**Three-axis motion test turntable: product brief**

**Who needs it**
- Laboratories that calibrate gyroscopes and inertial units. They must turn a unit to known angles, or at known rates, about three perpendicular axes.

**Payload**
- Up to 20 kg within 300 x 300 x 280 mm, with its centre 40 to 120 mm above the mounting face. The table must balance with it.
- Existing fixtures use M6 screws on a 50 mm grid.
- 40 electrical lines of 3 A reach the payload, whose leads end in 25-way D-subminiature plugs.
- It is loaded from above, with the mounting face held still and level.

**Motion**
- Endless rotation on every axis, at up to 300 deg/s.
- At least 200 deg/s² on every axis.
- Position error within 5 arc seconds; wobble and squareness within 10.
- The three axes meet within a 0.5 mm sphere.
- Runs last for hours, with any combination of axes at full rate.
- From full speed, the stop button brings everything to rest within 1 s.

**Room and site**
- All moving parts stay within a cylinder 1,300 mm across, and below 1,650 mm from the floor.
- Mass up to 700 kg.
- Indoor test room, 18 to 28 °C, with some dust.
- The floor may be 2 mm out of level under the machine, and can't be drilled.
- Every axis can be secured for transport.

**Connections**
- A separate control cabinet holds computer, amplifiers and stop circuit. It gives each motor 160 V and up to 14 A peak, and 12 V for the angle sensors.

**Volume**
- 24 a year.

---

## What the payload and the rates demand

Five arc seconds at a radius of 100 mm is 2.4 µm, so the angle must be measured on each axis itself. Endless rotation rules out cable loops. At 300 deg/s (5.24 rad/s) the frames' own inertia, not the payload, sizes the motors.

The hardest case is tilt and spin. With pitch held at 45° and azimuth at full rate, the middle frame tries to swing level. I estimate 87 N m for that, and about 110 N m if roll spins too.

## An open fork round two closed frames

| Choice | Taken | Rejected | Why |
|---|---|---|---|
| Pitch support | Fork with two arms | One arm | 150 kg hung 0.39 m out gives 570 N m; on bearings 63 mm apart that is 9.1 kN, against 740 N a side in a fork |
| | | Closed outer ring | A top like the bottom reaches about 1,645 mm and bars loading from above |
| Drive | Motor on the axis | Gearbox | 2.4 µm of backlash at 100 mm uses up the whole position error |
| Balancing | Movable plate and 12 weights | Weights alone | An 80 mm range of centres is 20 x 9.81 x 0.08 = 15.7 N m, or 31 steel weights of 0.5 N m; twelve of tungsten alloy give 12 x 1.4 = 16.8 N m, only 7% to spare |

The sizes grow outward from the payload. With the plate 105 mm below the axes, a 280 mm box has its top corners at √(150² + 175²) = 231 mm from the roll axis. The middle frame's opening is 252 mm to a side. With the plate one step higher they reach 246 mm, and the balance weights sweep 245, so at least 6 remain.

The roll covers sweep 408 mm about pitch. The hub cover lies 431 mm below, so 23 mm remain, and the axes cross 1,080 mm above the floor.

## Torque, axis by axis

| Axis | Needed, estimated | Motor, rated / peak |
|---|---|---|
| Azimuth | 34 kg m² x 3.49 rad/s² = 119 N m; azimuth and pitch both at full rate 123 rms, and 127 with roll too | 130 / 280 N m |
| Pitch | 87 N m steady, 110 with roll spinning, 118 with the tungsten weights too | 130 / 260 N m, from two motors |
| Roll | 1.6 kg m² x 3.49 = 6 N m with the tungsten weights, plus unbalance | 25 / 50 N m |

All are frameless brushless motors. Azimuth has a 250 mm air gap and a 65 mm stack: 130 N m over 2π x 0.125² x 0.065 m³ is 20 kPa of shear in the gap. Pitch uses a 170 mm gap and a 65 mm stack on each side, as two of 50 mm would give only 100 of the 118 N m needed. Roll has the same diameter with a 28 mm stack.

## Spindles that stay true

The slip rings set the bores, and the bores set the bearings. An 82-way ring needs a 90 mm hollow azimuth shaft, which runs in two 7028 bearings with centres 121 mm apart. Ten arc seconds over that distance is 5.9 µm, hence class P4. Their static rating is 156 kN, against about 3 kN of turning weight. The inner spacer is 0.03 mm shorter than the outer, which sets the preload.

Pitch and roll share one smaller unit, four in all, with 7016 bearings. On each of these axes one end locates and the other floats between two wave springs.

Machining alone leaves too little margin: 0.03 mm over the fork's 864 mm is 7 of the 10 arc seconds allowed. The cartridges therefore have 0.12 mm of play in their registers. Pitch and roll are each measured and set before their screws are tightened.

Every axis has an absolute grating, 200 or 150 mm across, with two opposed read heads that cancel its eccentricity. Labyrinth gaps replace rubbing seals, whose friction would disturb the rate.

## Pieces, materials and processes at 24 a year

| Pieces | Material | Process, and what it asks |
|---|---|---|
| Pedestal | Cast iron | Sand cast; weight low down, 1° draft |
| Fork, middle and inner frames | A356 | Sand cast, milled; iron would weigh 2.7 times as much |
| Pedestal cap, two halves | A356 | Sand cast, milled |
| Cartridges | Cast iron | Cast, turned, bores ground |
| Shafts | 42CrMo4 | Turned, ground |
| Hubs, spacers, retainers | C45 | Turned; spacers ground |
| Pitch and roll covers | 5052 | Spun; 18 mm edge radius |
| Hatch, hub cover, connector panel | 5052 | Laser cut |
| Shields, bottom cover | S235 | Laser cut |
| Plate, height bars, socket box, lock lug | 6061 | Milled; plate and bars ground |
| Lock blocks, head brackets | 303 | Milled |
| Lock pins | 42CrMo4 | Turned |
| Levellers | C45 | Milled, turned |
| Heavy balance weights | Tungsten alloy | Sintered, milled |

Fork and middle frame are hollow, with 10 and 8 mm walls, and carry the cables inside. Behind the upper pitch lock, the pitch level lock and the roll level lock, the thick metal runs on into the housing's seat wall, which feeds it as it freezes.

## Standing on an undrilled floor

Three wedges with a 6° ramp stand under the pedestal. One turn of a screw moves a foot 2 x tan 6° = 0.21 mm, over 1.6 mm each way. At peak azimuth torque the feet need a friction of 280 / (605 x 9.81 x 0.38) = 0.12 to stay put; whether the buyer's floor gives that is to be tested.

## Holding still for loading and transport

Five hand locks use one block and pin. Three hold azimuth, and pitch and roll at a quarter turn; two more hold the frames level for loading. A 12 mm pin enters a bronze bush by 10 mm. Payload and balance weights are changed only with the level locks in, as the frame is out of balance in between.

## Forty lines to the payload

Nine plugs on the pedestal's box take four motor, three encoder and two user lines. The user lines pass slip rings of 82, 60 and 42 ways and end in two 25-way sockets on the inner frame. Every cable that enters a pitch or roll housing has its own grommet, and every motor and slip ring has keyed plugs.

Motors, bearings, locknuts, gratings, read heads, slip rings and connectors are bought.

## Assembly and service

1. Build the azimuth spindle on the bench and bolt it into the upturned pedestal. Add motor, shield and bottom cover.
2. Set the pedestal on its levellers, then fit read heads, fork, slip ring and cap.
3. Hang the middle frame and put its shafts and cartridges in from outside. Set the axis square, then add motors and sensors.
4. Do the same with the inner frame.
5. Fit locks, balance, measure, and close the covers.

The cap's halves slide out under the fork to bare the azimuth grating. A hatch in the middle frame reaches the pitch slip ring's inner plugs.

## Check against the brief

| Target | Verdict |
|---|---|
| 20 kg, 300 x 300 x 280 mm | Met at the two lower plate settings; at the upper two, a box that wide may be 260 and 240 mm high |
| Centre at 40 to 120 mm, balanced | Not yet met: it takes two sets of weights, and the tungsten ones aren't in the model. The steel ones serve boxes up to 240 mm high; a full-height box with a low centre takes ten square ones of tungsten alloy in place of round steel ones. These are 52 mm wide, as high as the others and held by the same screws, and come in a case with the table. A lip 3 mm deep hangs over the wall's outer face and keeps each from turning, as a corner turned outward sweeps √(226² + 118²) = 255 mm in the 252 mm opening. Each is 1.27 x 2.2 = 2.8 times as heavy, so they add 10 x 0.5 x 1.8 = 9 N m, and the raised 5.3 kg plate about 5.3 x 9.81 x 0.02 = 1 N m, against 20 x 9.81 x 0.045 = 8.8 N m at the second plate setting. The model shows the steel ones, which balance the empty frame |
| M6 grid, 40 lines of 3 A | Grid: met, 6 x 6 threads 50 mm apart. Lines: 40 ways rated 3 A reach the two sockets; how warm the slip rings get with all 40 loaded is to be tested |
| Loading level, transport | Loading: met; 20 kg set down 150 mm off the axis is 29.4 N m, or 29.4 / 0.19 = 155 N on a 12 mm pin, and the bush's play lets the frame tilt by 0.25 / 190, or 0.08°. Transport: every axis has a lock, but the jolts its pin must bear have to be worked out before release |
| Endless, 300 deg/s | Endless: met, with a slip ring on each axis; speed: to be tested |
| 200 deg/s² | To be tested; azimuth is closest, 119 of 130 N m; the brakes' inertia comes on top |
| 5 and 10 arc seconds, 0.5 mm sphere | To be tested on each table |
| Any combination for hours | Not yet met: pitch held tilted with azimuth and roll at full rate needs about 110 N m, and 118 with the tungsten weights. Two 50 mm stacks would give 100; the 65 mm ones give 100 x 65 / 50 = 130 N m. With roll's share of 118 - 87 = 31, azimuth needs about √(123² + 31²) = 127 N m rms of 130. That leaves 2% for the brakes, so the motors of both axes must be sized anew once the brakes' weight is known |
| Stop within 1 s | To be tested; azimuth 34 x 5.24 / 280 = 0.6 s |
| 1,300 mm across, 1,650 high | Met: 1,192 and 1,488 mm swept; both to be checked again with the brakes |
| 700 kg | To be weighed; estimate 605 kg, and 10 more with the tungsten weights; the brakes come on top |
| Floor 2 mm out | Met, 3.2 mm in all |
| 160 V, 14 A peak a motor | Met: 14 A at azimuth and pitch, 7 A at roll. The sensors' 12 V: met, a board on each axis turns it into 5 V, 0.6 A for two heads of 0.25 A |
| Dust, 18 to 28 °C | To be tested |

Two weak spots remain. Without brakes, an unbalanced frame creeps down after a power cut. It can crush a hand, so pitch and roll each need a spring-applied brake that holds the worst unbalance; its torque, its supply, its ways in the slip rings and its room have to be worked out, as the roll covers clear the hub cover by only 23 mm. The model below still lacks these brakes and the tungsten weights, and I won't release it before both are in. In the middle frame, the side walls about 180 mm from the pitch axis and the bosses behind the balance weights may shrink as they freeze, so chills or risers for both must be worked out with the foundry before release, and I'll inspect both on the first casting.

design.py (build123d, millimetres) builds the pieces and their assembly, and ends with product, the parts list, where each made piece names the folder of its shop programs. Its other words: bodies: what moves as one, the first standing still; joins: how the copies of a body hold; joints: a tree, each at 0 in the pose drawn; stops: copies that meet at the end of a range; cables: drawn only; order: each copy with the way it comes from, and how far; show: about six seconds of the product at work; yearly: how many are made in a year; spec: the ratings, loads, sizes and flows of such a product; drives: what moves each axis; tools: tool points with their payload; tolerances: datums, sizes and fits that matter, by piece. Part 1 of 3:

FILE: design.py
"""Three-axis position and rate turntable, U-O-O, for a payload of 20 kg."""

from functools import cache
from math import cos, radians, sin, tan
from typing import NamedTuple

from build123d import *


AXIS_HEIGHT = 1080  # where the three axes cross
DRAFT = 1  # degrees, on all sand castings
CAST_EDGE = 6  # radius of cast edges
LEAD_IN = 0.5  # chamfer on turned and milled edges
ROOT = 0.4  # radius in turned corners
SLIP = 0.03  # play of a pilot, off the shaft
REGISTER_PLAY = 0.12  # of the large registers, within which an axis is set square and centred before its screws are tightened
DOWEL_PLAY = 0.1  # in the piece that a dowel only clocks

# Pedestal; heights are from the floor
FLANGE_D, FLANGE_BOTTOM, FLANGE_TOP, FLANGE_WALL = 890, 85, 155, 15
DRUM_D, DRUM_WALL, DRUM_BOTTOM, SEAM = 580, 15, 95, 400
DECK_TOP, DECK_T, DECK_D = 420, 15, 564
NECK_D, NECK_BOTTOM = 320, 290  # the boss that carries the azimuth cartridge
RIB_T, RIBS, FLANGE_RIBS = 12, 8, 6
DECK_HOLE_AT = 215  # for the read heads' leads
DECK_TOOLING = (6.6, 500, 8)  # holes that hold the casting on the mill: diameter, circle, count
STUD_CIRCLE, FOOT_ANGLES, FOOT_D, STUD_HOLE, STUD_PAD_D, PAD = 760, (90, 210, 330), 74, 18, 48, 2
LIFT_THREAD, LIFT_BOSS_D, LIFT_BOSS_T, DRUM_LIFT_Z = 16, 40, 28, 376
POINTER_ANGLES = (11, 15)
BOTTOM_COVER_D, BOTTOM_COVER_T, BOTTOM_COVER_GAP = 586, 2, 1  # in halves, which slide out between the levellers
CAP_SHOULDER, CAP_TOP, CAP_FLAT_D, CAP_WALL, CAP_SCREWS, CAP_BOSS_D, CAP_PLAY = 466, 508, 420, 8, 12, 40, 0.4
CAP_SPLIT = -15  # degrees; the cap's halves slide out from under the fork and lay the grating bare; their screws draw the joint shut
KERB_D, KERB_H = 246, 5  # under the fork's pad, keeps dust out of the gap round the shaft

# Connector box, on the left of the drum
BOX_W, BOX_H, BOX_WALL, BOX_R, BOX_Z = 200, 150, 6, 10, 253
BOX_SEAT, BOX_L, PANEL_T = 298, 104, 5
SOCKET_COLUMN, SOCKET_ROW, SOCKET_THREAD, PLUG_D, PLUG_L = 55, 44, 24, 31, 72
WINDOW_W, WINDOW_H, BOND_AT = 150, 112, (85, -40)  # the window in the drum, and the pedestal's earth screw

# Levellers; x runs outward from the stud
SHOE_FROM, SHOE_TO, SHOE_W, SHOE_TOE, LUG_T, LUG_TOP = -60, 140, 90, 18, 25, 80
RAMP, RAMP_TOP = 6, 34  # degrees, self-locking; the height at which it runs out
WEDGE_FROM, WEDGE_TO, WEDGE_W, WEDGE_TOP, WEDGE_SLOT, WEDGE_TRAVEL = -45, 85, 80, 68, 14, 15  # the travel, each way, lifts or lowers by 1.6
JACK_Z, JACK_THREAD, JACK_L, JACK_DEPTH, JACK_SLOT, JACK_PLAY, JACK_HEAD = 52, 16, 88, 50, 18, 3, (24, 10)
COLLAR_D, COLLAR_T, COLLAR_PLAY = 30, 5, 0.4  # a collar on each side of the lug lets the screw pull and push
SEAT_D, STUD_THREAD, STUD_L = 70, 12, 220  # the stud ties the pedestal to the shoe

# Fork; heights are from the pitch axis, widths at its middle plane
FORK_BOTTOM, FORK_FLOOR, FORK_WALL = -563, -438, 10
FORK_FOOT, FORK_KNEE, FORK_TOP = (302, FORK_BOTTOM), (453, -410), (430, -175)
FORK_INNER_FOOT, FORK_INNER_KNEE = (217, FORK_FLOOR), (334, -335)
FORK_DEPTH, FORK_TAPER = 345, 4.6  # at the foot, and degrees a side
FORK_LIFT = (398, -268)
FORK_POINTER = (46, FORK_BOTTOM + 9)
HUB_PAD_D, HUB_T, HUB_OPENING, HUB_RIM_T, HUB_BOSS_D = 250, 30, 250, 18, 220
FORK_TOOLING_D = 5.5  # holes that hold the casting on the mill
HUB_COVER_D, HUB_COVER_T, HUB_COVER_CIRCLE = 300, 5, 276
BULKHEAD_AT, BULKHEAD_WINDOW = 165, (200, 66)
PITCH_D, PITCH_INSIDE, PITCH_SEAT, PITCH_COVER_L = 344, 332, 432, 143

# Middle frame
MIDDLE_W, MIDDLE_L, MIDDLE_H, MIDDLE_R, MIDDLE_WALL = 628, 520, 240, 40, 8
OPENING_W, OPENING_L, OPENING_R = 504, 400, 30
ROLL_D, ROLL_SEAT, ROLL_COVER_L = 324, 295, 85
TRUNNION_PAD_D, TRUNNION_PAD_T = 164, 22
CHEEK_W, CHEEK_T, CHEEK_R = 360, 14, 10  # the frame steps forward on both sides of a roll housing
TRIM_W, TRIM_H, TRIM_T, TRIM_AT, TRIM_SEAT, TRIM_SCREWS = 80, 180, 15, 222, 263, 110
TRIM_SHIM_T, TRIM_SHIMS = 2, 3  # under each weight; one more or less trims pitch by 0.5 N m
HAND_HOLE_D, HATCH_D, HATCH_T, HATCH_PLAY, HATCH_SCREWS = 110, 146, 4, 4, (4, 128, 4)  # to the plugs of the pitch slip ring

# Housings and covers of pitch and roll
COVER_T, COVER_EDGE, COVER_PLAY, COVER_SCREWS = 4, 18, 0.6, 6
LIP_H, LIP_T, SEAT_WALL = 22, 10, 24
CABLE_HOLE_D, CABLE_HOLE_AT, ENCODER_HOLE_ANGLE = 22, 134, -20  # a hole for each cable, which passes its plug
GROMMET_BORE, GROMMET_FLANGE, GROMMET_SQUEEZE = 10.5, (25, 2), 0.4  # slit, and laid round the cable

# Inner frame and payload plate, round a payload of 300 x 300 x 280
INNER_W, INNER_WALL, INNER_TOP, INNER_BOTTOM, INNER_SEAT, INNER_R = 400, 20, 85, -80, -45, 10
LIGHTENING_D, LIGHTENING_AT, LIGHTENING_Z = (70, 50), 75, 20  # left and right; the difference balances the lock's lug
PLATE_W, PLATE_L, PLATE_T, PLATE_R, GRID, GRID_COUNT, PLATE_BORE, PLATE_BORE_L, PLATE_PINS, PLATE_PIN_DEPTH = 398, 314, 16, 3, 50, 6, 30, 6, 200, 11
# The plate hangs on three height bars a side, and rises by a bar for each pair that is moved to its underside. With the weights, which come off
# one by one, this balances 20 kg with its centre anywhere from 32 to 140 above the plate.
BAR_W, BAR_H, BARS, GUIDE_D, GUIDE_L, GUIDE_DEPTH = 20, 20, 3, 10, 95, 20
PLATE_FACE = INNER_SEAT - BARS * BAR_H
WEIGHT_D, WEIGHT_H, WEIGHT_SINK, WEIGHT_PITCH, WEIGHTS = 52, 33, 9, 54, 6  # 0.5 N m each; all together balance the empty frame
OUTLET_W, OUTLET_L, OUTLET_H, OUTLET_R, OUTLET_ROOF, OUTLET_POCKET = 150, 26, 26, 5, 7, (116, 20)  # the socket box, on the rear rim
OUTLET_SCREWS, DSUB_AT = 134, 30
RISER_W, RISER_T, RISER_R, RISER_DEPTH = 29, 11, 6.5, 56  # the channel that leads up the wall from the roll shaft's bore
INNER_BOND_X, INNER_BOND_Z = 85, -17  # the inner frame's earth screw, level with the slip ring's earth lead and above the plate's highest setting
DSUB_FLANGE, DSUB_CUTOUT, DSUB_SCREWS = (53, 12.5), (42, 11.4), 47  # IEC 60807-3, shell size B, 25 ways
JACK_POST_FLATS, JACK_POST_H, JACK_POST_THREAD = 5, 6, (2.85, 0.635)  # 4-40 UNC, for the lock screws of the payload's plugs

# Hand locks for parking and transport; z runs from the block's nose to the knob
LOCK_W, LOCK_L, LOCK_BASE, LOCK_RIB, LOCK_BEVEL, LOCK_H, LOCK_AXIS = 56, 70, 12, 28, 3, 30, 16
LOCK_SCREWS, LOCK_GAP, LOCK_DRAG_AT, LOCK_STOP_AT = (21, 26, 58), 6, 7, 27
PIN_D, PIN_THREAD, PIN_PITCH, PIN_TRAVEL, KNOB_D, KNOB_L = 12, 16, 2, 16, 22, 16
PIN_NECK_D, PIN_NECK_L, STOP_L, DOG_D, DOG_L, DOG_GAP = 9, 22, 8, 4, 3, 0.25  # the stop screw's dog runs in the neck, and ends the travel where the pin is free
BUSH_D, BUSH_L, BUSH_PRESS, BUSH_PLAY = 22, 14, 0.06, 0.5  # the play takes up the errors of pad, bush and axis
AZIMUTH_LOCK_PAD = 176
LOCK_BACKING_T = 21  # the metal under a lock block
FEED_STEP, FEED_TAPER_L, FEED_FLARE = 5, 20, 35  # it thickens inward toward the pad's end, and widens from the rear beam into the roll housing
LEVEL_LOCK_AT, LOCK_LUG_W, LOCK_LUG_END, LOCK_LUG_SCREWS = -155, 58, 16, 38  # the lock that holds the inner frame level, under the rear beam

# Sensors
SHIELD_T, RING_T, RING_WALL, HEAD_GAP, HEAD = 6, 10, 10, 0.8, (16, 36, 16)
BRACKET_W, BRACKET_L, BRACKET_T, BRACKET_LEDGE, BRACKET_SCREWS, HEAD_SCREWS = 16, 64, 6, 3, 52, 28
GRATING_HUB_T = 19
SHIELD_BOND_AT, SHIELD_BOND_ANGLE = 97, 116  # earth screw for the roll slip ring's earth way
ARM_T, ARM_W, ARM_RISE, ARM_WEB, ARM_FOOT, ARM_SCREWS, ARM_BEND = 1.5, 30, 23, 86, 103, 18, 2
TONGUE_W, TONGUE_IN, GROOVE_W, GROOVE_DEPTH = 8, 6, 8.3, 8  # a tongue in its groove keeps a slip ring's stator from turning
BOARD_W, BOARD_L, BOARD_R, BOARD_T, BOARD_AT, STANDOFF = 46, 76, 2, 1.6, 106, 6
BOARD_HOLES = [(x, y) for x in (-18, 0) for y in (-31, 31)]
LINE_PLUG, HEAD_PLUGS = (17, 0), [(17, -24), (17, 24)]

# Keyed plugs of size 16 on motors, slip rings and the panel's back; z runs out of the socket
LEAD_THREAD, LEAD_NOSE, LEAD_NUT, LEAD_TAIL_D, LEAD_PLUG_L = 16, 8, (19, 14), 14, 40
ELBOW_H, ELBOW_AT, ELBOW_L = 30, 22, 26


class Spindle(NamedTuple):
    """One bearing unit with its motor. z runs along the axis toward the motor, from the face that the cartridge's flange seats on."""

    name: str
    bearing: tuple  # ISO 15: bore, outside, width
    nut: tuple  # ISO 2982: outside, width; the thread is the bore x 2
    face: float  # the face of the driven frame
    flange: tuple  # the shaft's flange: diameter, thickness
    spigot: tuple  # diameter, height
    hollow: float
    pilot: tuple  # the shaft's end: diameter, length in the hub
    body: float  # the cartridge's register
    start: float  # the cartridge's end at the frame
    seat: float  # its end at the motor, where the retainer seats
    plate: float  # thickness of its flange
    deck: float  # the stator's seat and the shaft's end
    retainer: tuple  # thickness, nose
    shim: float
    preload: float  # by how much the inner spacer is shorter than the outer
    motor: tuple  # outside, air gap, stack, length, the rotor's bore, the rotor's web
    winding: float  # height of the end windings
    hub: tuple  # flange diameter, flange thickness, skirt diameter, length
    grips: tuple  # of the hub's and the stator's screws
    grating: float
    frame_screws: tuple  # each: thread, circle, count
    body_screws: tuple
    retainer_screws: tuple
    hub_screws: tuple
    rotor_screws: tuple
    stator_screws: tuple

    @property
    def bearings_at(self):
        inset = self.retainer[1] + self.shim
        return self.start + inset, self.seat - inset - self.bearing[2]

    @property
    def nut_at(self):
        return self.bearings_at[1] + self.bearing[2]

    @property
    def spacer(self):
        return self.bearings_at[1] - self.bearings_at[0] - self.bearing[2]

    @property
    def spigot_d(self):
        return self.spigot[0] - (SLIP if self.spigot[0] < 100 else REGISTER_PLAY)

    @property
    def lands(self):
        """Diameters up to which a shoulder may cover the inner ring, and down to which the outer ring."""
        bore, outside, _ = self.bearing
        return round(bore + 0.29 * (outside - bore)), round(outside - 0.29 * (outside - bore))


TRUNNION = Spindle(  # pitch and roll, with the roll motor
    name="Trunnion", bearing=(80, 125, 22), nut=(105, 15), face=-115, flange=(148, 18), spigot=(70, 6), hollow=46, pilot=(75, 5),
    body=160, start=-87, seat=8, plate=14, deck=26, retainer=(8, 3), shim=2, preload=0.015,
    motor=(230, 170, 28, 40, 100, 8), winding=5, hub=(136, 12, 90, 40), grips=(40, 40), grating=150,
    frame_screws=(10, 124, 8), body_screws=(8, 182, 8), retainer_screws=(5, 142, 6),
    hub_screws=(6, 60, 6), rotor_screws=(6, 120, 6), stator_screws=(5, 216, 6))
# Held at 45 degrees while azimuth and roll turn at 300 deg/s, the middle frame asks up to 118 N m of its two motors; with all axes at that rate azimuth gives 127 N m rms
PITCH = TRUNNION._replace(name="Pitch", motor=(230, 170, 65, 79, 100, 8), hub=(136, 12, 90, 79))
AZIMUTH = Spindle(
    name="Azimuth", bearing=(140, 210, 33), nut=(180, 24), face=-225, flange=(216, 30), spigot=(130, 8), hollow=90, pilot=(134, 6),
    body=250, start=-150, seat=12, plate=20, deck=44, retainer=(12, 4), shim=0, preload=0.03,
    motor=(340, 250, 65, 87, 160, 12), winding=9, hub=(216, 16, 156, 36), grips=(27, 66), grating=200,
    frame_screws=(12, 190, 12), body_screws=(10, 282, 8), retainer_screws=(6, 228, 8),
    hub_screws=(8, 112, 8), rotor_screws=(8, 190, 8), stator_screws=(8, 320, 8))
REGISTER_L, CORED_PLAY, STATOR_PILOT, NUT_PITCH, WASHER_T, DOWEL_D, HUB_DOWEL_D = 20, 8, 4, 2, 2, 8, 6
ROLL_HUB_END = 5  # shuts the front roll shaft's bore, so that nothing falls from the payload into the motor
PLUG_ROOM_D, PLUG_ROOM_L = 64, 12  # in a trunnion's spigot, for the fingers on the nuts of the roll slip ring's plugs


class SlipRing(NamedTuple):
    """A capsule in a shaft's bore. z runs out of the bore, from the flange's seat."""

    ways: int
    bore: float
    length: float  # of the case, which turns with the shaft
    flange: tuple  # diameter, thickness
    screws: tuple  # thread, circle, count
    head: float  # diameter of the stator
    outer: tuple  # the sockets at the flange's end: the kind of line, and an angle round the head or a place on the flange
    inner: tuple = ()  # the sockets at the far end: the kind of line, the place, and the angle at which its elbow points


SLIP_RINGS = {
    "Azimuth": SlipRing(82, AZIMUTH.hollow, 280, (124, 6), (4, 108, 4), 84,
                        (("Motor", (-28, -14)), ("Encoder", (-28, 14)), ("Motor", (32, 0)),
                         ("Motor", (0, -36)), ("User", (20, -21)), ("User", (20, 21)), ("Encoder", (0, 36)))),
    "Pitch": SlipRing(60, TRUNNION.hollow, 243, (74, 4), (6, TRUNNION.hub_screws[1], 3), 44, (("Motor", -90), ("User", -30), ("User", 30), ("Encoder", 90)),
                      (("Motor", (0, -14.5), -90), ("User", (-14.5, 0), 120), ("User", (14.5, 0), 60), ("Encoder", (0, 14.5), 90))),
    "Roll": SlipRing(42, TRUNNION.hollow, 154, (90, 4), (4, 78, 4), 44, (("User", -35), ("User", 35)), (("User", (-10.5, 0), -87), ("User", (10.5, 0), -93)))}
RING_HEAD_H, RING_SOCKETS_AT = 32, 22  # of pitch and roll

PITCH_FACE, ROLL_FACE = PITCH_SEAT + TRUNNION.face, ROLL_SEAT + TRUNNION.face  # where the shafts meet the frames
FORK_SEAT = NECK_BOTTOM - AZIMUTH.face - AXIS_HEIGHT
HUB_COVER_SEAT = FORK_FLOOR + PAD
PITCH_LOCK_R, ROLL_LOCK_R = PITCH_D / 2 + PAD + LOCK_AXIS, ROLL_D / 2 + PAD + LOCK_AXIS
AZIMUTH_LOCK_R, LEVEL_LOCK_Z = AZIMUTH_LOCK_PAD + LOCK_AXIS, -MIDDLE_H / 2 - PAD - LOCK_AXIS
GRATING_RISE = BRACKET_T + (HEAD[2] - RING_T) / 2  # from the brackets' foot to the ring


def frame(origin, z, x):
    return Plane(origin=origin, x_dir=x, z_dir=z).location


# The spindles, seen from the crossing of the axes; their x points to where the cables come in
RIGHT, LEFT = frame((PITCH_SEAT, 0, 0), (1, 0, 0), (0, 0, -1)), frame((-PITCH_SEAT, 0, 0), (-1, 0, 0), (0, 0, -1))
REAR, FRONT = frame((0, ROLL_SEAT, 0), (0, 1, 0), (1, 0, 0)), frame((0, -ROLL_SEAT, 0), (0, -1, 0), (1, 0, 0))
BELOW = frame((0, 0, NECK_BOTTOM - AXIS_HEIGHT), (0, 0, -1), (0, 1, 0))
CROSSING = Pos(0, 0, AXIS_HEIGHT)
# The locks, likewise; their y points away from the pad
PITCH_LOCK = frame((PITCH_FACE + LOCK_GAP, 0, PITCH_LOCK_R), (1, 0, 0), (0, 1, 0))
ROLL_LOCK = frame((0, ROLL_FACE + LOCK_GAP, ROLL_LOCK_R), (0, 1, 0), (-1, 0, 0))
# Those on top hold their frames at a quarter turn. Two more hold them level for loading, behind the right housing and under the rear beam
PITCH_LEVEL_LOCK = Rot(-90, 0, 0) * PITCH_LOCK
ROLL_LEVEL_LOCK = frame((LEVEL_LOCK_AT, ROLL_FACE + LOCK_GAP, LEVEL_LOCK_Z), (0, 1, 0), (1, 0, 0))
AZIMUTH_LOCK = frame((0, -AZIMUTH_LOCK_R, CAP_TOP + LOCK_GAP - AXIS_HEIGHT), (0, 0, 1), (-1, 0, 0))
PANEL = frame((-BOX_SEAT, 0, BOX_Z), (-1, 0, 0), (0, -1, 0))  # the connector box's seat, from the floor
FLIP = Rot(180, 0, 0)

# Metric screws: pitch, clearance hole, counterbore, head diameter, key
METRIC = {3: (0.5, 3.4, 6.5, 5.5, 2.5), 4: (0.7, 4.5, 8, 7, 3), 5: (0.8, 5.5, 10, 8.5, 4), 6: (1, 6.6, 11, 10, 5),
          8: (1.25, 9, 15, 13, 6), 10: (1.5, 11, 18, 16, 8), 12: (1.75, 13.5, 20, 18, 10), 16: (2, 17.5, 26, 24, 14)}
COUNTERSINK = 2.24  # ISO 10642: head diameter over thread
POINT = 140  # degrees at a drill's tip


class Holes(NamedTuple):
    """A pattern of like holes. Each place lies in a mouth, with z pointing out of the metal."""

    name: str
    kind: str  # "tap", "clear" (for a screw of that size), "ream" or "drill"
    size: float
    places: list
    depth: float
    through: bool = True
    counterbore: float = 0  # its depth
    countersunk: bool = False

    @property
    def drill(self):
        if self.kind == "tap":
            return round(self.size - METRIC[self.size][0] + 0.001, 1)
        return METRIC[self.size][1] if self.kind == "clear" else self.size

    @property
    def drilled(self):
        """Depth of the drill's full diameter."""
        if self.through:
            return self.depth
        return self.depth + {"tap": 3 * METRIC.get(self.size, (0,))[0], "ream": 1.5}.get(self.kind, 0)

    @property
    def heads(self):
        return [place * Pos(0, 0, -self.counterbore) for place in self.places]


def circle_of(diameter, count, z=0, start=None, down=False):
    """Places on a circle, half a step off the x axis unless start gives the angle."""
    first = 180 / count if start is None else start
    return [Rot(0, 0, first + 360 * k / count) * Pos(diameter / 2, 0, z) * (FLIP if down else Pos()) for k in range(count)]


def around(diameter, angles, z):
    """Places on a cylinder, looking outward."""
    return [Rot(0, 0, angle) * Pos(diameter / 2, 0, z) * Rot(0, 90, 0) for angle in angles]


def on(frames, places):
    return [f * place for f in frames for place in places]


def drafted(height):
    return height * tan(radians(DRAFT))


def section(corners, chamfers=LEAD_IN, roots=ROOT):
    """Half a section (radius, z) for a revolve. Outer corners are chamfered and inner ones rounded; a third number gives a radius instead, or 0 for sharp."""
    points = [Vector(c[0], c[1]) for c in corners]
    way = sum(a.cross(b).Z for a, b in zip(points, points[1:] + points[:1]))
    with BuildSketch(Plane.XZ, mode=Mode.PRIVATE) as sketch:
        Polygon(*(points if way > 0 else points[::-1]), align=None)
        for k, corner in enumerate(corners):
            before, here, after = points[k - 1], points[k], points[(k + 1) % len(points)]
            vertex = sketch.vertices().sort_by_distance(here)[0]
            outer = (here - before).cross(after - here).Z * way > 0
            size = corner[2] if len(corner) > 2 else chamfers if outer else roots
            if corner[0] and size:
                (chamfer if outer and len(corner) == 2 else fillet)(vertex, size)
    return sketch.sketch


def ring_profile(bore, outside, length, z=0):
    return [(bore / 2, z), (outside / 2, z), (outside / 2, z + length), (bore / 2, z + length)]


def hole_section(holes):
    """Half the section of one hole, with its mouth at z = 0."""
    r, full = holes.drill / 2, (holes.size if holes.kind == "tap" else holes.drill) / 2
    over = 1 if holes.through else 0
    if holes.countersunk:
        sink = COUNTERSINK * holes.size / 2 + 0.1
        mouth = [(sink, 1), (sink, 0), (full, full - sink)]
    elif holes.counterbore:
        mouth = [(METRIC[holes.size][2] / 2, z) for z in (1, -holes.counterbore)] + [(full, -holes.counterbore)]
    elif holes.kind == "ream":
        mouth = [(full + 0.3, 1), (full + 0.3, 0), (full, -0.3)]
    else:
        mouth = [(full, 1)]
    end = [(full, -holes.depth - over)]
    if not holes.through:
        end += [(r, -holes.depth), (r, -holes.drilled)] if holes.kind == "tap" else [(r, -holes.drilled)] * (holes.kind == "ream")
    tip = end[-1][1] - (0 if holes.through else r / tan(radians(POINT / 2)))
    return section([(0, 1), *mouth, *end, (0, tip)], 0, 0)


def drill(patterns):
    """Cuts the patterns from the part being built."""
    for holes in patterns:
        with BuildPart(mode=Mode.PRIVATE) as hole:
            revolve(hole_section(holes), Axis.Z)
        with Locations(*holes.places):
            add(hole.part, mode=Mode.SUBTRACT)


def turned(profile, patterns=(), chamfers=LEAD_IN, roots=ROOT):
    with BuildPart() as piece:
        revolve(section(profile, chamfers, roots), Axis.Z)
        drill(patterns)
    return piece.part


UP, DOWN = (Align.CENTER, Align.CENTER, Align.MIN), (Align.CENTER, Align.CENTER, Align.MAX)


# ---------------------------------------------------------------- what the castings have in common

def frame_holes(s, frames, depth, through):
    """Where a trunnion's flange is screwed and dowelled to its frame."""
    thread, circle, count = s.frame_screws
    return [Holes("shaft screws", "tap", thread, on(frames, circle_of(circle, count, s.face)), depth, through),
            Holes("shaft dowel", "drill", DOWEL_D + DOWEL_PLAY, on(frames, circle_of(circle, 1, s.face, 0)), 11, False)]


def cable_ways(end, angles):
    return [end * Rot(0, 0, angle) * Pos(CABLE_HOLE_AT, 0) for angle in angles]


def ring_angles(axis):
    return [angle for _, angle in SLIP_RINGS[axis].outer]


PITCH_WAYS = cable_ways(RIGHT, [0, *ring_angles("Pitch")]) + cable_ways(LEFT, [0, ENCODER_HOLE_ANGLE])
ROLL_WAYS = cable_ways(FRONT, [0]) + cable_ways(REAR, [ENCODER_HOLE_ANGLE, *ring_angles("Roll")])
DECK_WAY = Pos(0, DECK_HOLE_AT, DECK_TOP)


def housing_holes(diameter, frames, ways):
    """The holes in a pitch or roll housing."""
    thread, circle, count = TRUNNION.body_screws
    lip = diameter - 2 * COVER_T - COVER_PLAY
    return [Holes("cartridge screws", "tap", thread, on(frames, circle_of(circle, count)), SEAT_WALL),
            Holes("cable ways", "drill", CABLE_HOLE_D, ways, SEAT_WALL),
            Holes("cover screws", "tap", 4, on(frames, cover_screws(lip)), LIP_T)]


def cover_screws(diameter):
    return around(diameter, [30 + 360 * k / COVER_SCREWS for k in range(COVER_SCREWS)], LIP_H / 2)


def lip_profile(diameter):
    """The lip that a cover slides on."""
    outer = (diameter - COVER_PLAY) / 2 - COVER_T
    return [(outer - LIP_T, 0, 0), (outer, 0, 0), (outer, LIP_H), (outer - LIP_T, LIP_H)]


def register_profile(diameter, depth, z=0, way=-1):
    """A bore with a lead-in, as a cutter."""
    r = diameter / 2
    return [(0, z - way), (r + LEAD_IN, z - way), (r + LEAD_IN, z), (r, z + way * LEAD_IN), (r, z + way * depth), (0, z + way * depth)]


def lock_screws(y):
    x, first, second = LOCK_SCREWS
    return [Pos(side * x, y, z) * Rot(-90, 0, 0) for side in (-1, 1) for z in (first, second)]


def lock_holes(*locks):
    return Holes("lock screws", "tap", 6, on(locks, lock_screws(-LOCK_AXIS)), 13, False)


FOOT_PAD, HOUSING_PAD, BEAM_PAD = (8, 72), (18, 72), (19, 66)  # where the locks' pads begin and end, from the block's nose


def lock_pad(lock, span, stock=0):
    """The raised seat of a lock block."""
    with BuildPart() as pad:
        with BuildSketch(Plane(lock * Pos(0, stock - LOCK_AXIS, sum(span) / 2) * Rot(90, 0, 0))):
            RectangleRounded(LOCK_W + 4 - stock / 3, span[1] - span[0] - stock / 3, 4)
        extrude(amount=LOCK_BASE + stock, taper=-9.5)
    return pad.part


def bush_seat(place):
    with BuildPart() as seat:
        revolve(section(register_profile(BUSH_D, BUSH_L), 0, 0), Axis.Z)
    return place * seat.part


# ---------------------------------------------------------------- pedestal

def drum_radius(z):
    return DRUM_D / 2 + drafted(SEAM - z)


FEET = [Rot(0, 0, angle) * Pos(STUD_CIRCLE / 2, 0, 0) for angle in FOOT_ANGLES]
BOX_CORNERS = [(x * (BOX_W / 2 - BOX_WALL - 5), y * (BOX_H / 2 - BOX_WALL - 5)) for x in (-1, 1) for y in (-1, 1)]
CAP_ANGLES = [360 * k / CAP_SCREWS for k in range(CAP_SCREWS)]
CAP_SCREW_Z = (SEAM + DECK_TOP) / 2
BOTTOM_CIRCLE = DRUM_D - DRUM_WALL + 4
DRUM_INSIDE = DRUM_D / 2 - DRUM_WALL


def pedestal_holes():
    thread, circle, count = AZIMUTH.body_screws
    lift = 2 * drum_radius(DRUM_LIFT_Z)
    return [Holes("cartridge screws", "tap", thread, on([CROSSING * BELOW], circle_of(circle, count)), 22, False),
            Holes("bottom cover screws", "tap", 5, circle_of(BOTTOM_CIRCLE, 8, DRUM_BOTTOM, down=True), 12, False),
            Holes("studs", "drill", STUD_HOLE, on(FEET, [Pos(0, 0, FLANGE_BOTTOM) * FLIP]), FLANGE_TOP + PAD - FLANGE_BOTTOM),
            Holes("cable way", "drill", CABLE_HOLE_D, [DECK_WAY], DECK_T),
            Holes("tooling holes", "drill", DECK_TOOLING[0], circle_of(*DECK_TOOLING[1:], DECK_TOP, 0), DECK_T),
            Holes("box screws", "tap", 6, on([PANEL], [Pos(*corner) for corner in BOX_CORNERS]), 14, False),
            Holes("earth screw", "tap", 6, [PANEL * Pos(BOND_AT)], 14, False),
            Holes("cap screws", "tap", 5, around(DECK_D - CAP_PLAY, CAP_ANGLES, CAP_SCREW_Z), 11, False),
            Holes("lifting holes", "tap", LIFT_THREAD, around(lift, (90, 270), DRUM_LIFT_Z), LIFT_BOSS_T),
            Holes("pointer holes", "tap", 4, around(lift, [270 + a for a in POINTER_ANGLES], DRUM_LIFT_Z), 7, False)]


@cache
def pedestal_skin():
    """The pedestal's outside, as cast."""
    rim, bottom = FLANGE_D / 2, FLANGE_BOTTOM + PAD
    with BuildPart() as skin:
        revolve(section([(0, bottom), (rim, bottom, 0), (rim - drafted(FLANGE_TOP - bottom), FLANGE_TOP, CAST_EDGE),
                         (drum_radius(FLANGE_TOP), FLANGE_TOP, CAST_EDGE), (drum_radius(DECK_TOP), DECK_TOP, 0), (0, DECK_TOP)]), Axis.Z)
        with BuildSketch(Plane.XY.offset(FLANGE_TOP)):
            with Locations((-BOX_SEAT + 24, 0)):
                RectangleRounded(60, BOX_W + 14, 4)
        extrude(amount=BOX_Z + BOX_H / 2 + 4 - FLANGE_TOP, taper=DRAFT)
        with Locations(*on(FEET, [Pos(0, 0, FLANGE_TOP)])):
            Cone(STUD_PAD_D / 2 + PAD, STUD_PAD_D / 2, PAD, align=UP)
    return skin.part


@cache
def pedestal_room():
    """The room in the drum, with the bore of the neck and the window to the connector box."""
    cored, top = (AZIMUTH.body + CORED_PLAY) / 2, DECK_TOP - DECK_T
    with BuildPart() as room:
        revolve(section([(0, 0), (DRUM_INSIDE, 0, 0), (DRUM_INSIDE, top, 4), (NECK_D / 2, top, 4), (NECK_D / 2, NECK_BOTTOM, 0),
                         (cored, NECK_BOTTOM, 0), (cored, DECK_TOP + 40, 0), (0, DECK_TOP + 40)]), Axis.Z)
        with BuildSketch(Plane.XY.offset(NECK_BOTTOM + 10)):
            with PolarLocations((NECK_D / 2 + DRUM_INSIDE) / 2, RIBS, 180 / RIBS):
                Rectangle(DRUM_INSIDE - NECK_D / 2 + 10, RIB_T)
        extrude(amount=top - NECK_BOTTOM, mode=Mode.SUBTRACT)
        with Locations(*around(2 * drum_radius(DRUM_LIFT_Z), (90, 270), DRUM_LIFT_Z)):
            Cylinder(LIFT_BOSS_D / 2, LIFT_BOSS_T, align=DOWN, mode=Mode.SUBTRACT)
        with BuildSketch(Plane(PANEL).offset(40)):
            RectangleRounded(WINDOW_W, WINDOW_H, 12)
        extrude(amount=-90)
    return room.part


@cache
def flange_pockets():
    """The pockets under the flange, between its rim, the drum, the ribs and the feet."""
    inner, outer, top = drum_radius(FLANGE_TOP) + 2, FLANGE_D / 2 - FLANGE_WALL, FLANGE_TOP - FLANGE_WALL
    with BuildPart() as pockets:
        revolve(section([(inner, 0, 0), (outer, 0, 0), (outer, top, CAST_EDGE), (inner, top, CAST_EDGE)]), Axis.Z)
        with BuildSketch(Plane.XY.offset(FLANGE_BOTTOM + 10)):
            with PolarLocations((inner + outer) / 2, FLANGE_RIBS, FOOT_ANGLES[0]):
                Rectangle(outer - inner + 10, RIB_T)
        extrude(amount=FLANGE_TOP, mode=Mode.SUBTRACT)
        with Locations(*on(FEET, [Pos(0, 0, FLANGE_BOTTOM)])):
            Cylinder(FOOT_D / 2, FLANGE_TOP, align=UP, mode=Mode.SUBTRACT)
    return pockets.part


def make_pedestal():
    with BuildPart() as pedestal:
        add(pedestal_skin())
        with Locations(*on(FEET, [Pos(0, 0, FLANGE_BOTTOM)])):
            Cylinder(FOOT_D / 2, PAD, align=UP)
        add([pedestal_room(), flange_pockets()], mode=Mode.SUBTRACT)
        with Locations((0, 0, DRUM_BOTTOM)):  # seat of the bottom cover
            Cylinder(drum_radius(FLANGE_TOP) + 4, 20, align=DOWN, mode=Mode.SUBTRACT)
        deck = (DECK_D - CAP_PLAY) / 2  # the step that the cap sits on
        revolve(section([(deck, SEAM), (DRUM_D, SEAM), (DRUM_D, DECK_TOP), (deck - LEAD_IN, DECK_TOP), (deck, DECK_TOP - LEAD_IN)], 0, 0), Axis.Z, mode=Mode.SUBTRACT)
        revolve(section([(AZIMUTH.body / 2, NECK_BOTTOM), (NECK_D / 2 - 1, NECK_BOTTOM, 0), (NECK_D / 2 - 1, NECK_BOTTOM + REGISTER_L, 0),
                         (AZIMUTH.body / 2, NECK_BOTTOM + REGISTER_L, 0)]), Axis.Z)  # register of the cartridge
        with Locations(PANEL * Pos(0, -BOX_H / 2 - 4)):  # seat of the connector box
            Box(2 * BOX_W, 2 * BOX_H, 20, align=(Align.CENTER, Align.MIN, Align.MIN), mode=Mode.SUBTRACT)
        drill(pedestal_holes())
    return pedestal.part


CAP_HALVES = [Rot(0, 0, CAP_SPLIT + angle) for angle in (0, 180)]
CAP_BUSHES = circle_of(2 * AZIMUTH_LOCK_R, 4, CAP_TOP, -CAP_SPLIT)[:2]
CAP_REGISTER = Pos(0, -CAP_PLAY / 2)  # bored with shims in the joint, so that the bushes stand on their circle once the halves are drawn onto the deck
CAP_BORE = AZIMUTH.flange[0] + 3  # with the kerb, a labyrinth round the shaft's flange


def cap_holes():
    angles = [angle - CAP_SPLIT for angle in CAP_ANGLES[:CAP_SCREWS // 2]]
    return [Holes("screws", "clear", 5, around(DRUM_D, angles, CAP_SCREW_Z), CAP_WALL, countersunk=True)]


@cache
def cap_blank(stock=0):
    """The cap as a whole ring, with stock on its top, round its kerb, in its bore and on its skirt."""
    outer, flat, top, foot = DRUM_D / 2, CAP_FLAT_D / 2, CAP_TOP + stock, SEAM - stock
    shoulder, inner, bore, kerb = outer - drafted(CAP_SHOULDER - SEAM), DECK_D / 2 - 2, CAP_BORE / 2 - stock, KERB_D / 2
    run = stock * (shoulder - flat) / (CAP_TOP - CAP_SHOULDER)
    with BuildPart() as cap:
        revolve(section([(bore, CAP_TOP - CAP_WALL, 0), (bore, top + KERB_H, 0), (kerb + stock / 2, top + KERB_H, 0), (kerb + stock, top, 0), (flat - run, top, 0),
                         (shoulder, CAP_SHOULDER, CAST_EDGE), (outer + drafted(stock), foot, 0), (inner, foot, 0), (inner, CAP_SHOULDER - 6, CAST_EDGE),
                         (flat - 8, CAP_TOP - CAP_WALL, CAST_EDGE)]), Axis.Z)
        with Locations(*on(CAP_BUSHES, [Pos(0, 0, -CAP_WALL + 1)])):
            Cone(CAP_BOSS_D / 2 - 3, CAP_BOSS_D / 2, BUSH_L, align=DOWN)
    return cap.part


def make_pedestal_cap():
    """One of its two like halves."""
    with BuildPart() as cap:
        add(cap_blank())
        with Locations(CAP_REGISTER):
            add(turned(register_profile(DECK_D, DECK_TOP + 2 - SEAM, SEAM, 1), (), 0, 0), mode=Mode.SUBTRACT)
        split(bisect_by=Plane.XZ, keep=Keep.BOTTOM)
        add([bush_seat(place) for place in CAP_BUSHES], mode=Mode.SUBTRACT)
        drill(cap_holes())
    return cap.part


# ---------------------------------------------------------------- fork

FORK_PADS = [(PITCH_LOCK, HOUSING_PAD), (PITCH_LEVEL_LOCK, HOUSING_PAD), (AZIMUTH_LOCK, FOOT_PAD)]


def fork_half_depth(z):
    return FORK_DEPTH / 2 - (z - FORK_BOTTOM) * tan(radians(FORK_TAPER))


FORK_LIFTS = [frame((x * FORK_LIFT[0], y * fork_half_depth(FORK_LIFT[1]), FORK_LIFT[1]), (0, y, 0), (1, 0, 0)) for x in (-1, 1) for y in (-1, 1)]


def fork_holes():
    thread, circle, count = AZIMUTH.frame_screws
    return [*housing_holes(PITCH_D, (RIGHT, LEFT), PITCH_WAYS),
            Holes("shaft screws", "clear", thread, on([BELOW], circle_of(circle, count, AZIMUTH.face)), HUB_T),
            Holes("shaft dowel", "drill", DOWEL_D + DOWEL_PLAY, on([BELOW], circle_of(circle, 1, AZIMUTH.face, 0)), 11, False),
            Holes("hub cover screws", "tap", 5, circle_of(HUB_COVER_CIRCLE, 6, HUB_COVER_SEAT), HUB_RIM_T),
            Holes("tooling holes", "drill", FORK_TOOLING_D, circle_of(HUB_COVER_CIRCLE, 6, FORK_BOTTOM, down=True), HUB_RIM_T),
            lock_holes(PITCH_LOCK, PITCH_LEVEL_LOCK, AZIMUTH_LOCK),
            Holes("pointer hole", "tap", 4, [frame((FORK_POINTER[0], -fork_half_depth(FORK_POINTER[1]), FORK_POINTER[1]), (0, -1, 0), (1, 0, 0))], 6, False),
            Holes("lifting holes", "tap", LIFT_THREAD, FORK_LIFTS, LIFT_BOSS_T)]


def fork_arms(wall):
    """The U, or with a wall the room inside it."""
    half = [FORK_FOOT, FORK_KNEE, FORK_TOP, (FORK_TOP[0], -40), (FORK_INNER_KNEE[0], -40), FORK_INNER_KNEE, FORK_INNER_FOOT]
    with BuildPart() as arms:
        with BuildSketch(Plane.XZ) as outline:
            Polygon(*half, *[(-x, z) for x, z in half[::-1]], align=None)
            if wall:
                offset(amount=-wall, kind=Kind.INTERSECTION)
            fillet(outline.vertices(), 14)
        extrude(amount=FORK_DEPTH / 2 + 5, both=True, taper=DRAFT)
        with BuildSketch(Plane.YZ):
            side = [(fork_half_depth(z) - wall, z) for z in (FORK_BOTTOM - 10, 0)]
            Polygon(*side, *[(-y, z) for y, z in side[::-1]], align=None)
        extrude(amount=2 * PITCH_SEAT, both=True, mode=Mode.INTERSECT)
        cheeks = arms.faces().filter_by(GeomType.PLANE).filter_by(lambda face: abs(face.normal_at().Y) > 0.9)
        fillet(cheeks.edges(), CAST_EDGE)
    return arms.part


def barrel(diameter, inside, outside, ridge=0):
    """A housing along x with draft on its inner end, and with a ridge on its outer end too."""
    r = diameter / 2 + 1
    with BuildPart() as housing:
        with BuildSketch():
            Polygon((inside, 0), (inside + drafted(r), -r), (outside, -r), *[(outside + ridge, 0)] * bool(ridge), (outside, r), (inside + drafted(r), r), align=None)
        extrude(amount=r, both=True)
        with Locations(Pos(inside, 0, 0) * Rot(0, 90, 0)):
            Cylinder(diameter / 2, 2 * (outside - inside), align=UP, mode=Mode.INTERSECT)
    return housing.part


@cache
def fork_skin():
    with BuildPart() as skin:
        add(fork_arms(0))
        with Locations(Pos(), Rot(0, 0, 180)):
            add(barrel(PITCH_D, PITCH_INSIDE, PITCH_SEAT))
        with Locations((0, 0, FORK_SEAT)):
            Cylinder(HUB_PAD_D / 2, FORK_WALL, align=UP)
        with Locations((0, 0, HUB_COVER_SEAT)):
            Cylinder(HUB_COVER_D / 2, FORK_WALL, align=DOWN)
        add([lock_pad(*pad) for pad in FORK_PADS])
    return skin.part


def housing_room(diameter, wall, length):
    """The room in a pitch or roll housing, with the bore through its inner wall."""
    r, cored = diameter / 2 - wall, (TRUNNION.body + CORED_PLAY) / 2
    with BuildPart() as room:
        revolve(section([(0, -SEAT_WALL), (r, -SEAT_WALL, 8), (r, wall + 3 - length, 8), (cored, wall + 3 - length, 0), (cored, -length - 10, 0), (0, -length - 10)]), Axis.Z)
    return room.part


def lock_backing(lock):
    """Metal behind a lock's pad, for its screws."""
    return lock * Pos(0, -LOCK_AXIS, LOCK_L / 2 + 5) * Box(LOCK_W + 4, 2 * LOCK_BACKING_T, LOCK_L - 2, mode=Mode.PRIVATE)


def feed_way(lock, span, flare=0):
    """Carries a lock's backing on, as thick as its pad is cast, into the housing's seat wall, which feeds it as it freezes."""
    half, start, end = LOCK_W / 2 + 2, LOCK_L / 2, -TRUNNION.face - LOCK_GAP - SEAT_WALL + 1
    with BuildPart() as way:
        with BuildSketch(Plane.XZ.offset(LOCK_AXIS)):
            Polygon((-half, start), (half, start), (half + flare, end), (-half, end), align=None)
        extrude(amount=LOCK_BACKING_T + FEED_STEP)
        with BuildSketch(Plane.YZ):
            with Locations((-LOCK_AXIS - LOCK_BACKING_T, 0)):
                Polygon((0, 0), (0, span[1] - FEED_TAPER_L), (-FEED_STEP, span[1]), (-FEED_STEP, 0), align=None)
        extrude(amount=half + flare, both=True, mode=Mode.SUBTRACT)
    return lock * way.part


@cache
def fork_room():
    middle = (FORK_BOTTOM + FORK_FLOOR) / 2 + 4
    with BuildPart() as room:
        add(fork_arms(FORK_WALL))
        with Locations(RIGHT, LEFT):
            add(housing_room(PITCH_D, FORK_WALL, PITCH_SEAT - PITCH_INSIDE))
        with Locations((0, 0, FORK_SEAT)):
            Cone(HUB_PAD_D / 2 + 20, HUB_PAD_D / 2, HUB_T - PAD, align=UP, mode=Mode.SUBTRACT)
            Cylinder(HUB_BOSS_D / 2, HUB_T, align=UP, mode=Mode.SUBTRACT)
        with Locations((0, 0, HUB_COVER_SEAT)):
            Cylinder(HUB_COVER_D / 2 - 4, HUB_RIM_T, align=DOWN, mode=Mode.SUBTRACT)
            Cylinder(HUB_OPENING / 2, 2 * HUB_RIM_T + 10)
        with BuildSketch(*[Plane.YZ.offset(x * BULKHEAD_AT) for x in (-1, 1)]):
            with Locations((0, middle)):
                Rectangle(FORK_DEPTH, 2 * (FORK_FLOOR - FORK_BOTTOM))
                SlotOverall(*BULKHEAD_WINDOW, mode=Mode.SUBTRACT)
        extrude(amount=FORK_WALL / 2, both=True, mode=Mode.SUBTRACT)
        with Locations(*FORK_LIFTS):
            Cylinder(LIFT_BOSS_D / 2, LIFT_BOSS_T, align=DOWN, mode=Mode.SUBTRACT)
        add([lock_backing(lock) for lock, _ in FORK_PADS], mode=Mode.SUBTRACT)
        add([feed_way(lock, HOUSING_PAD) for lock in (PITCH_LOCK, PITCH_LEVEL_LOCK)], mode=Mode.SUBTRACT)
    return room.part


def make_fork():
    with BuildPart() as fork:
        add(fork_skin())
        add(fork_room(), mode=Mode.SUBTRACT)
        with Locations(RIGHT, LEFT):
            add(turned(lip_profile(PITCH_D)))
            add(turned(register_profile(TRUNNION.body, SEAT_WALL + 1), (), 0, 0), mode=Mode.SUBTRACT)
        with Locations(BELOW * Pos(0, 0, AZIMUTH.face)):
            add(turned(register_profile(AZIMUTH.spigot[0], HUB_T + 1), (), 0, 0), mode=Mode.SUBTRACT)
        drill(fork_holes())
    return fork.part


# ---------------------------------------------------------------- middle frame

MIDDLE_BUSHES = [frame((PITCH_FACE, y * PITCH_LOCK_R, 0), (1, 0, 0), (0, 1, 0)) for y in (-1, 1)]
TRIMS = [frame((x * TRIM_AT, TRIM_SEAT, 0), (0, 1, 0), (1, 0, 0)) for x in (-1, 1)]
TRIM_PLACES = [Pos(0, y * TRIM_SCREWS / 2) for y in (-1, 1)]
BUSH_PAD_D, TRIM_WALL = 34, 19
MIDDLE_PADS = [(ROLL_LOCK, HOUSING_PAD), (ROLL_LEVEL_LOCK, BEAM_PAD)]
HATCH = frame((OPENING_W / 2 + HATCH_T, 0, 0), (-1, 0, 0), (0, 1, 0))  # its seat, sunk in the inner wall opposite the right shaft


def middle_holes():
    return [*housing_holes(ROLL_D, (REAR, FRONT), ROLL_WAYS), *frame_holes(TRUNNION, (RIGHT, LEFT), TRUNNION_PAD_T, True),
            Holes("balance weight screws", "tap", 8, on(TRIMS, TRIM_PLACES), TRIM_WALL), lock_holes(ROLL_LOCK, ROLL_LEVEL_LOCK),
            Holes("hatch screws", "tap", HATCH_SCREWS[0], on([HATCH], circle_of(*HATCH_SCREWS[1:])), MIDDLE_WALL)]


def middle_box(wall):
    with BuildPart() as box:
        with BuildSketch():
            side, end, cheek = MIDDLE_W / 2 - wall, MIDDLE_L / 2 - wall, CHEEK_W / 2 - wall * tan(radians(45 / 2))
            quarter = [(side, end), (cheek, end), (cheek - CHEEK_T, end + CHEEK_T)]
            half = quarter + [(-x, y) for x, y in quarter[::-1]]
            Polygon(*half, *[(-x, -y) for x, y in half], align=None)
            fillet(vertices().filter_by(lambda corner: abs(corner.X) > cheek + 1), MIDDLE_R - wall)
            fillet(vertices().filter_by(lambda corner: abs(corner.X) < cheek + 1), CHEEK_R)
        extrude(amount=MIDDLE_H / 2 - wall, both=True, taper=DRAFT)
        fillet(box.faces().filter_by(Plane.XY).edges(), CAST_EDGE)
    return box.part


def middle_opening(wall):
    with BuildPart() as opening:
        with BuildSketch():
            RectangleRounded(OPENING_W + 2 * wall, OPENING_L + 2 * wall, OPENING_R + wall)
        extrude(amount=ROLL_D / 2 + 10, both=True, taper=-DRAFT)
    return opening.part


def middle_pads(stock=0):
    """The seats of the pitch shafts, the lock's bushes and the balance weights."""
    with BuildPart() as pads:
        with Locations(*on((RIGHT, LEFT), [Pos(0, 0, TRUNNION.face + stock)])):
            Cylinder(TRUNNION_PAD_D / 2, MIDDLE_WALL + stock, align=DOWN)
        with Locations(*on(MIDDLE_BUSHES, [Pos(0, 0, stock)])):
            Cylinder(BUSH_PAD_D / 2, MIDDLE_WALL + stock, align=DOWN)
        with BuildSketch(*[Plane(place).offset(stock) for place in TRIMS]):
            SlotOverall(TRIM_H, TRIM_W, rotation=90)
        extrude(amount=-MIDDLE_WALL - stock)
    return pads.part


@cache
def middle_skin():
    with BuildPart() as skin:
        add(middle_box(0))
        with Locations(REAR, FRONT):
            Cylinder(ROLL_D / 2, ROLL_SEAT - OPENING_L / 2 + 1, align=DOWN)
        add([middle_pads(), *[lock_pad(*pad) for pad in MIDDLE_PADS]])
        add(middle_opening(0), mode=Mode.SUBTRACT)
    return skin.part

@cache
def middle_room():
    with BuildPart() as room:
        add(middle_box(MIDDLE_WALL))
        add(middle_opening(MIDDLE_WALL), mode=Mode.SUBTRACT)
        with Locations(REAR, FRONT):
            add(housing_room(ROLL_D, MIDDLE_WALL, ROLL_SEAT - OPENING_L / 2))
        with Locations(*on((RIGHT, LEFT), [Pos(0, 0, TRUNNION.face)])):
            Cone(TRUNNION_PAD_D / 2 - 8, TRUNNION_PAD_D / 2 + 12, TRUNNION_PAD_T, align=DOWN, mode=Mode.SUBTRACT)
        with Locations(*MIDDLE_BUSHES):
            Cylinder(BUSH_PAD_D / 2 + 2, BUSH_L + MIDDLE_WALL, align=DOWN, mode=Mode.SUBTRACT)
        with Locations(*on(TRIMS, TRIM_PLACES)):
            Cylinder(14, TRIM_WALL, align=DOWN, mode=Mode.SUBTRACT)
        add([lock_backing(lock) for lock, _ in MIDDLE_PADS], mode=Mode.SUBTRACT)
        add(feed_way(ROLL_LEVEL_LOCK, BEAM_PAD, FEED_FLARE), mode=Mode.SUBTRACT)
        with Locations(HATCH):  # the hand hole, its rim and the hatch's seat
            Cylinder((HATCH_D + HATCH_PLAY) / 2 + MIDDLE_WALL, MIDDLE_WALL, align=DOWN, mode=Mode.SUBTRACT)
            Cylinder(HAND_HOLE_D / 2, MIDDLE_WALL + 1, align=DOWN)
            Cylinder((HATCH_D + HATCH_PLAY) / 2, 2 * HATCH_T, align=UP)
    return room.part


def spigot_seat(depth):
    """The recess for a trunnion's spigot, and the cable way behind it, as a cutter."""
    s = TRUNNION
    recess = register_profile(s.spigot[0], s.spigot[1] + 1, s.face)
    return turned([*recess[:-1], (s.hollow / 2, recess[-1][1]), (s.hollow / 2, s.face - depth - 1), (0, s.face - depth - 1)], (), 0, 0)


def make_middle_frame():
    with BuildPart() as middle:
        add(middle_skin())
        add(middle_room(), mode=Mode.SUBTRACT)
        with Locations(REAR, FRONT):
            add(turned(lip_profile(ROLL_D)))
            add(turned(register_profile(TRUNNION.body, SEAT_WALL + 1), (), 0, 0), mode=Mode.SUBTRACT)
        with Locations(RIGHT, LEFT):
            add(spigot_seat(TRUNNION_PAD_T), mode=Mode.SUBTRACT)
        add([bush_seat(place) for place in MIDDLE_BUSHES], mode=Mode.SUBTRACT)
        drill(middle_holes())
    return middle.part


# ---------------------------------------------------------------- inner frame

INNER_BUSHES = [frame((x * ROLL_LOCK_R, ROLL_FACE, 0), (0, 1, 0), (1, 0, 0)) for x in (-1, 1)]
SIDE_AT, END_AT = (INNER_W - INNER_WALL) / 2 - 1, ROLL_FACE - INNER_WALL / 2  # middles of the walls
PLATE_SCREWS = [(x * SIDE_AT, y) for x in (1, -1) for y in (-135, 0, 135)]
PLATE_DOWELS, DOWEL_SLOT = [(x * SIDE_AT, 70) for x in (1, -1)], (1, GUIDE_D + SLIP)  # the second guide pin stands in a slot
BAR_PLACES = [[Pos(x * SIDE_AT, 0, INNER_SEAT - k * BAR_H) for x in (-1, 1)] for k in range(BARS)]
WEIGHT_PLACES = [Pos(x * SIDE_AT, (k - (WEIGHTS - 1) / 2) * WEIGHT_PITCH, INNER_TOP) for x in (-1, 1) for k in range(WEIGHTS)]
OUTLET = Pos(0, ROLL_FACE - OUTLET_L / 2, INNER_TOP)
INNER_BOND = frame((INNER_BOND_X, ROLL_FACE - INNER_WALL, INNER_BOND_Z), (0, -1, 0), (-1, 0, 0))
OUTLET_PLACES = [Pos(x * OUTLET_SCREWS / 2, (OUTLET_L - INNER_WALL) / 2) for x in (-1, 1)]
LOCK_LUG = frame((LEVEL_LOCK_AT, END_AT, INNER_BOTTOM), (0, 0, -1), (-1, 0, 0))
LOCK_LUG_PLACES = [Pos(x * LOCK_LUG_SCREWS / 2, 0) for x in (-1, 1)]


def inner_holes():
    return [*frame_holes(TRUNNION, (REAR, FRONT), INNER_WALL, True),
            Holes("socket box screws", "tap", 6, on([OUTLET], OUTLET_PLACES), 13, False),
            Holes("earth screw", "tap", 6, [INNER_BOND * Pos(0, 0, -INNER_WALL) * FLIP], INNER_WALL),
            Holes("plate screws", "tap", 8, [Pos(x, y, INNER_SEAT) * FLIP for x, y in PLATE_SCREWS], 16, False),
            Holes("guide pins", "ream", GUIDE_D, [Pos(x, y, INNER_SEAT) * FLIP for x, y in PLATE_DOWELS], GUIDE_DEPTH, False),
            Holes("lug screws", "tap", 8, on([LOCK_LUG], LOCK_LUG_PLACES), 16, False),
            Holes("weight screws", "tap", 8, WEIGHT_PLACES, 18, False)]


def inner_skin(stock=0):
    with BuildPart() as skin:
        with BuildSketch():
            RectangleRounded(INNER_W, 2 * ROLL_FACE + 2 * INNER_R, 2 * INNER_R)
        extrude(amount=INNER_TOP + stock + 1, both=True, taper=DRAFT)
        with BuildSketch(Plane.YZ):
            end, top, bottom = ROLL_FACE + stock, INNER_TOP + stock, INNER_BOTTOM - stock
            half = [(end, bottom), *[(end + drafted(top), 0)] * bool(stock), (end, top)]
            Polygon(*half, *[(-y, z) for y, z in half[::-1]], align=None)
        extrude(amount=INNER_W, both=True, mode=Mode.INTERSECT)
    return skin.part


def inner_room(stock=0):
    """The opening, the lightening holes, and the gaps under the side walls in which the plate hangs."""
    length = 2 * (ROLL_FACE - INNER_WALL)
    with BuildPart() as room:
        with BuildSketch():
            RectangleRounded(INNER_W - 2 * INNER_WALL - 2, length, INNER_R)
        extrude(amount=INNER_TOP + 10, both=True)
        with Locations((0, 0, INNER_SEAT - stock)):
            Box(INNER_W + 10, length, -INNER_BOTTOM, align=DOWN)
        for side, d in zip((-1, 1), LIGHTENING_D):
            with BuildSketch(Plane.YZ):
                with Locations(*[(y * LIGHTENING_AT, LIGHTENING_Z) for y in (-1, 1)]):
                    Circle(d / 2)
            extrude(amount=side * (INNER_W / 2 + 5))
    return room.part


def riser_outline():
    return Pos(0, ROLL_FACE - INNER_WALL) * RectangleRounded(RISER_W, 2 * RISER_T, RISER_R, mode=Mode.PRIVATE)


def make_inner_frame():
    riser = Pos(0, 0, INNER_TOP) * riser_outline()
    with BuildPart() as inner:
        add(inner_skin())
        add(inner_room(), mode=Mode.SUBTRACT)
        with Locations(REAR, FRONT):
            add(turned(register_profile(TRUNNION.spigot[0], INNER_WALL + 1, TRUNNION.face), (), 0, 0), mode=Mode.SUBTRACT)
        extrude(riser, -RISER_DEPTH, mode=Mode.SUBTRACT)
        add([bush_seat(place) for place in INNER_BUSHES], mode=Mode.SUBTRACT)
        drill(inner_holes())
    return inner.part


def cover_holes(diameter):
    return [Holes("screws", "clear", 4, cover_screws(diameter), COVER_T, countersunk=True)]


def make_cover(diameter, length):
    r = diameter / 2
    with BuildPart() as cover:
        revolve(section([(r - COVER_T, 0, 0), (r, 0, 0), (r, length, COVER_EDGE), (0, length), (0, length - COVER_T),
                         (r - COVER_T, length - COVER_T, COVER_EDGE - COVER_T)]), Axis.Z)
        drill(cover_holes(diameter))
    return cover.part


def make_pitch_cover():
    return make_cover(PITCH_D, PITCH_COVER_L)


def make_roll_cover():
    return make_cover(ROLL_D, ROLL_COVER_L)


# ---------------------------------------------------------------- spindles

def screw_circle(name, kind, screws, z, depth, through=True, down=False, **more):
    thread, circle, count = screws
    return Holes(name, kind, thread, circle_of(circle, count, z, down=down), depth, through, **more)


def sunk(thread):
    """Depth of a counterbore that leaves a cap screw just below the face."""
    return thread + 0.4


def hub_dowel(s, z):
    return Holes("dowel", "ream", HUB_DOWEL_D, circle_of(s.hub_screws[1], 1, z, 0), 8, False)


def dowel_socket(s):
    return Holes("dowel's socket", "drill", HUB_DOWEL_D + DOWEL_PLAY, circle_of(s.hub_screws[1], 1, 0, 0, True), 9, False)


def grating_screws(s):
    return 3, s.grating - RING_WALL, 8


RING_AT = AZIMUTH.start - AZIMUTH.retainer[0] - GRATING_RISE - RING_T  # the azimuth grating's seat, under the shaft's flange


def shaft_profile(s):
    journal, first = s.bearing[0] / 2, s.bearings_at[0]
    nose, under, gap = s.face - s.spigot[1], s.face + s.flange[1], s.nut[0] / 2
    relief, end = s.nut_at - 2, s.nut_at + s.nut[1] + 1
    if s is AZIMUTH:
        seat, pilot = s.grating / 2 - 1, (s.grating - SLIP) / 2 - RING_WALL
        mouth = [(s.hollow / 2, nose)]
        neck = [(seat, under), (seat, RING_AT), (pilot, RING_AT), (pilot, s.start - 2)]
    else:
        mouth = [(s.hollow / 2, nose + PLUG_ROOM_L), (PLUG_ROOM_D / 2, nose + PLUG_ROOM_L), (PLUG_ROOM_D / 2, nose)]
        neck = [(gap, under), (gap, s.start - 2)]
    land, core = s.lands[0] / 2, journal - 1.5
    return [*mouth, (s.spigot_d / 2, nose), (s.spigot_d / 2, s.face),
            (s.flange[0] / 2, s.face), (s.flange[0] / 2, under), *neck, (land, s.start - 2), (land, first), (journal, first),
            (journal, relief, 0), (core, relief, 0), (core, relief + 2 * NUT_PITCH, 0), (journal, relief + 2 * NUT_PITCH, 0),
            (journal, end - 1.5, 0), (core, end, 0), ((s.pilot[0] - SLIP) / 2, end), ((s.pilot[0] - SLIP) / 2, s.deck), (s.hollow / 2, s.deck)]


def shaft_thread(s):
    return s.nut_at - 2 + 2 * NUT_PITCH, s.nut_at + s.nut[1] + 1


def shaft_holes(s):
    thread, circle, count = s.frame_screws
    ends = [screw_circle("hub screws", "tap", s.hub_screws, s.deck, 2 * s.hub_screws[0] + 4, False), hub_dowel(s, s.deck)]
    if s is TRUNNION:
        return [*ends, screw_circle("frame screws", "clear", s.frame_screws, s.face + s.flange[1], s.flange[1], counterbore=sunk(thread)),
                Holes("frame dowel", "ream", DOWEL_D, circle_of(circle, 1, s.face, 0, True), 10, False)]
    return [*ends, screw_circle("grating screws", "tap", grating_screws(s), RING_AT, 7, False),
            screw_circle("fork screws", "tap", s.frame_screws, s.face, 22, False, True),
            screw_circle("slip ring screws", "tap", SLIP_RINGS["Azimuth"].screws, s.face - s.spigot[1], 8, False, True),
            Holes("fork dowel", "ream", DOWEL_D, circle_of(circle, 1, s.face, 0, True), 10, False)]


def make_trunnion_shaft():
    return turned(shaft_profile(TRUNNION), shaft_holes(TRUNNION))


def make_azimuth_shaft():
    return turned(shaft_profile(AZIMUTH), shaft_holes(AZIMUTH))


def cartridge_profile(s):
    bore, body, stator = s.bearing[1] / 2, (s.body - REGISTER_PLAY) / 2, (s.motor[0] + REGISTER_PLAY) / 2
    rim, outside, top = s.stator_screws[1] / 2 - s.stator_screws[0] - 1, s.motor[0] / 2 + 5, s.deck + STATOR_PILOT
    return [(bore, s.start), (s.body / 2 - 1, s.start), (s.body / 2 - 1, -REGISTER_L - 4, 0), (body, -REGISTER_L, 0), (body, 0), (outside, 0), (outside, top),
            (stator, top), (stator, s.deck), (rim, s.deck), (rim, s.plate), (s.body / 2, s.plate), (s.body / 2, s.seat), (bore, s.seat)]


def cartridge_holes(s):
    depth = 2 * s.retainer_screws[0] + 2
    return [screw_circle("housing screws", "clear", s.body_screws, s.plate, s.plate),
            screw_circle("stator screws", "tap", s.stator_screws, s.deck, 2 * s.stator_screws[0] + 3, False),
            screw_circle("outer retainer screws", "tap", s.retainer_screws, s.seat, depth, False),
            screw_circle("inner retainer screws", "tap", s.retainer_screws, s.start, depth, False, True)]


def make_trunnion_cartridge():
    return turned(cartridge_profile(TRUNNION), cartridge_holes(TRUNNION))


def make_azimuth_cartridge():
    return turned(cartridge_profile(AZIMUTH), cartridge_holes(AZIMUTH))
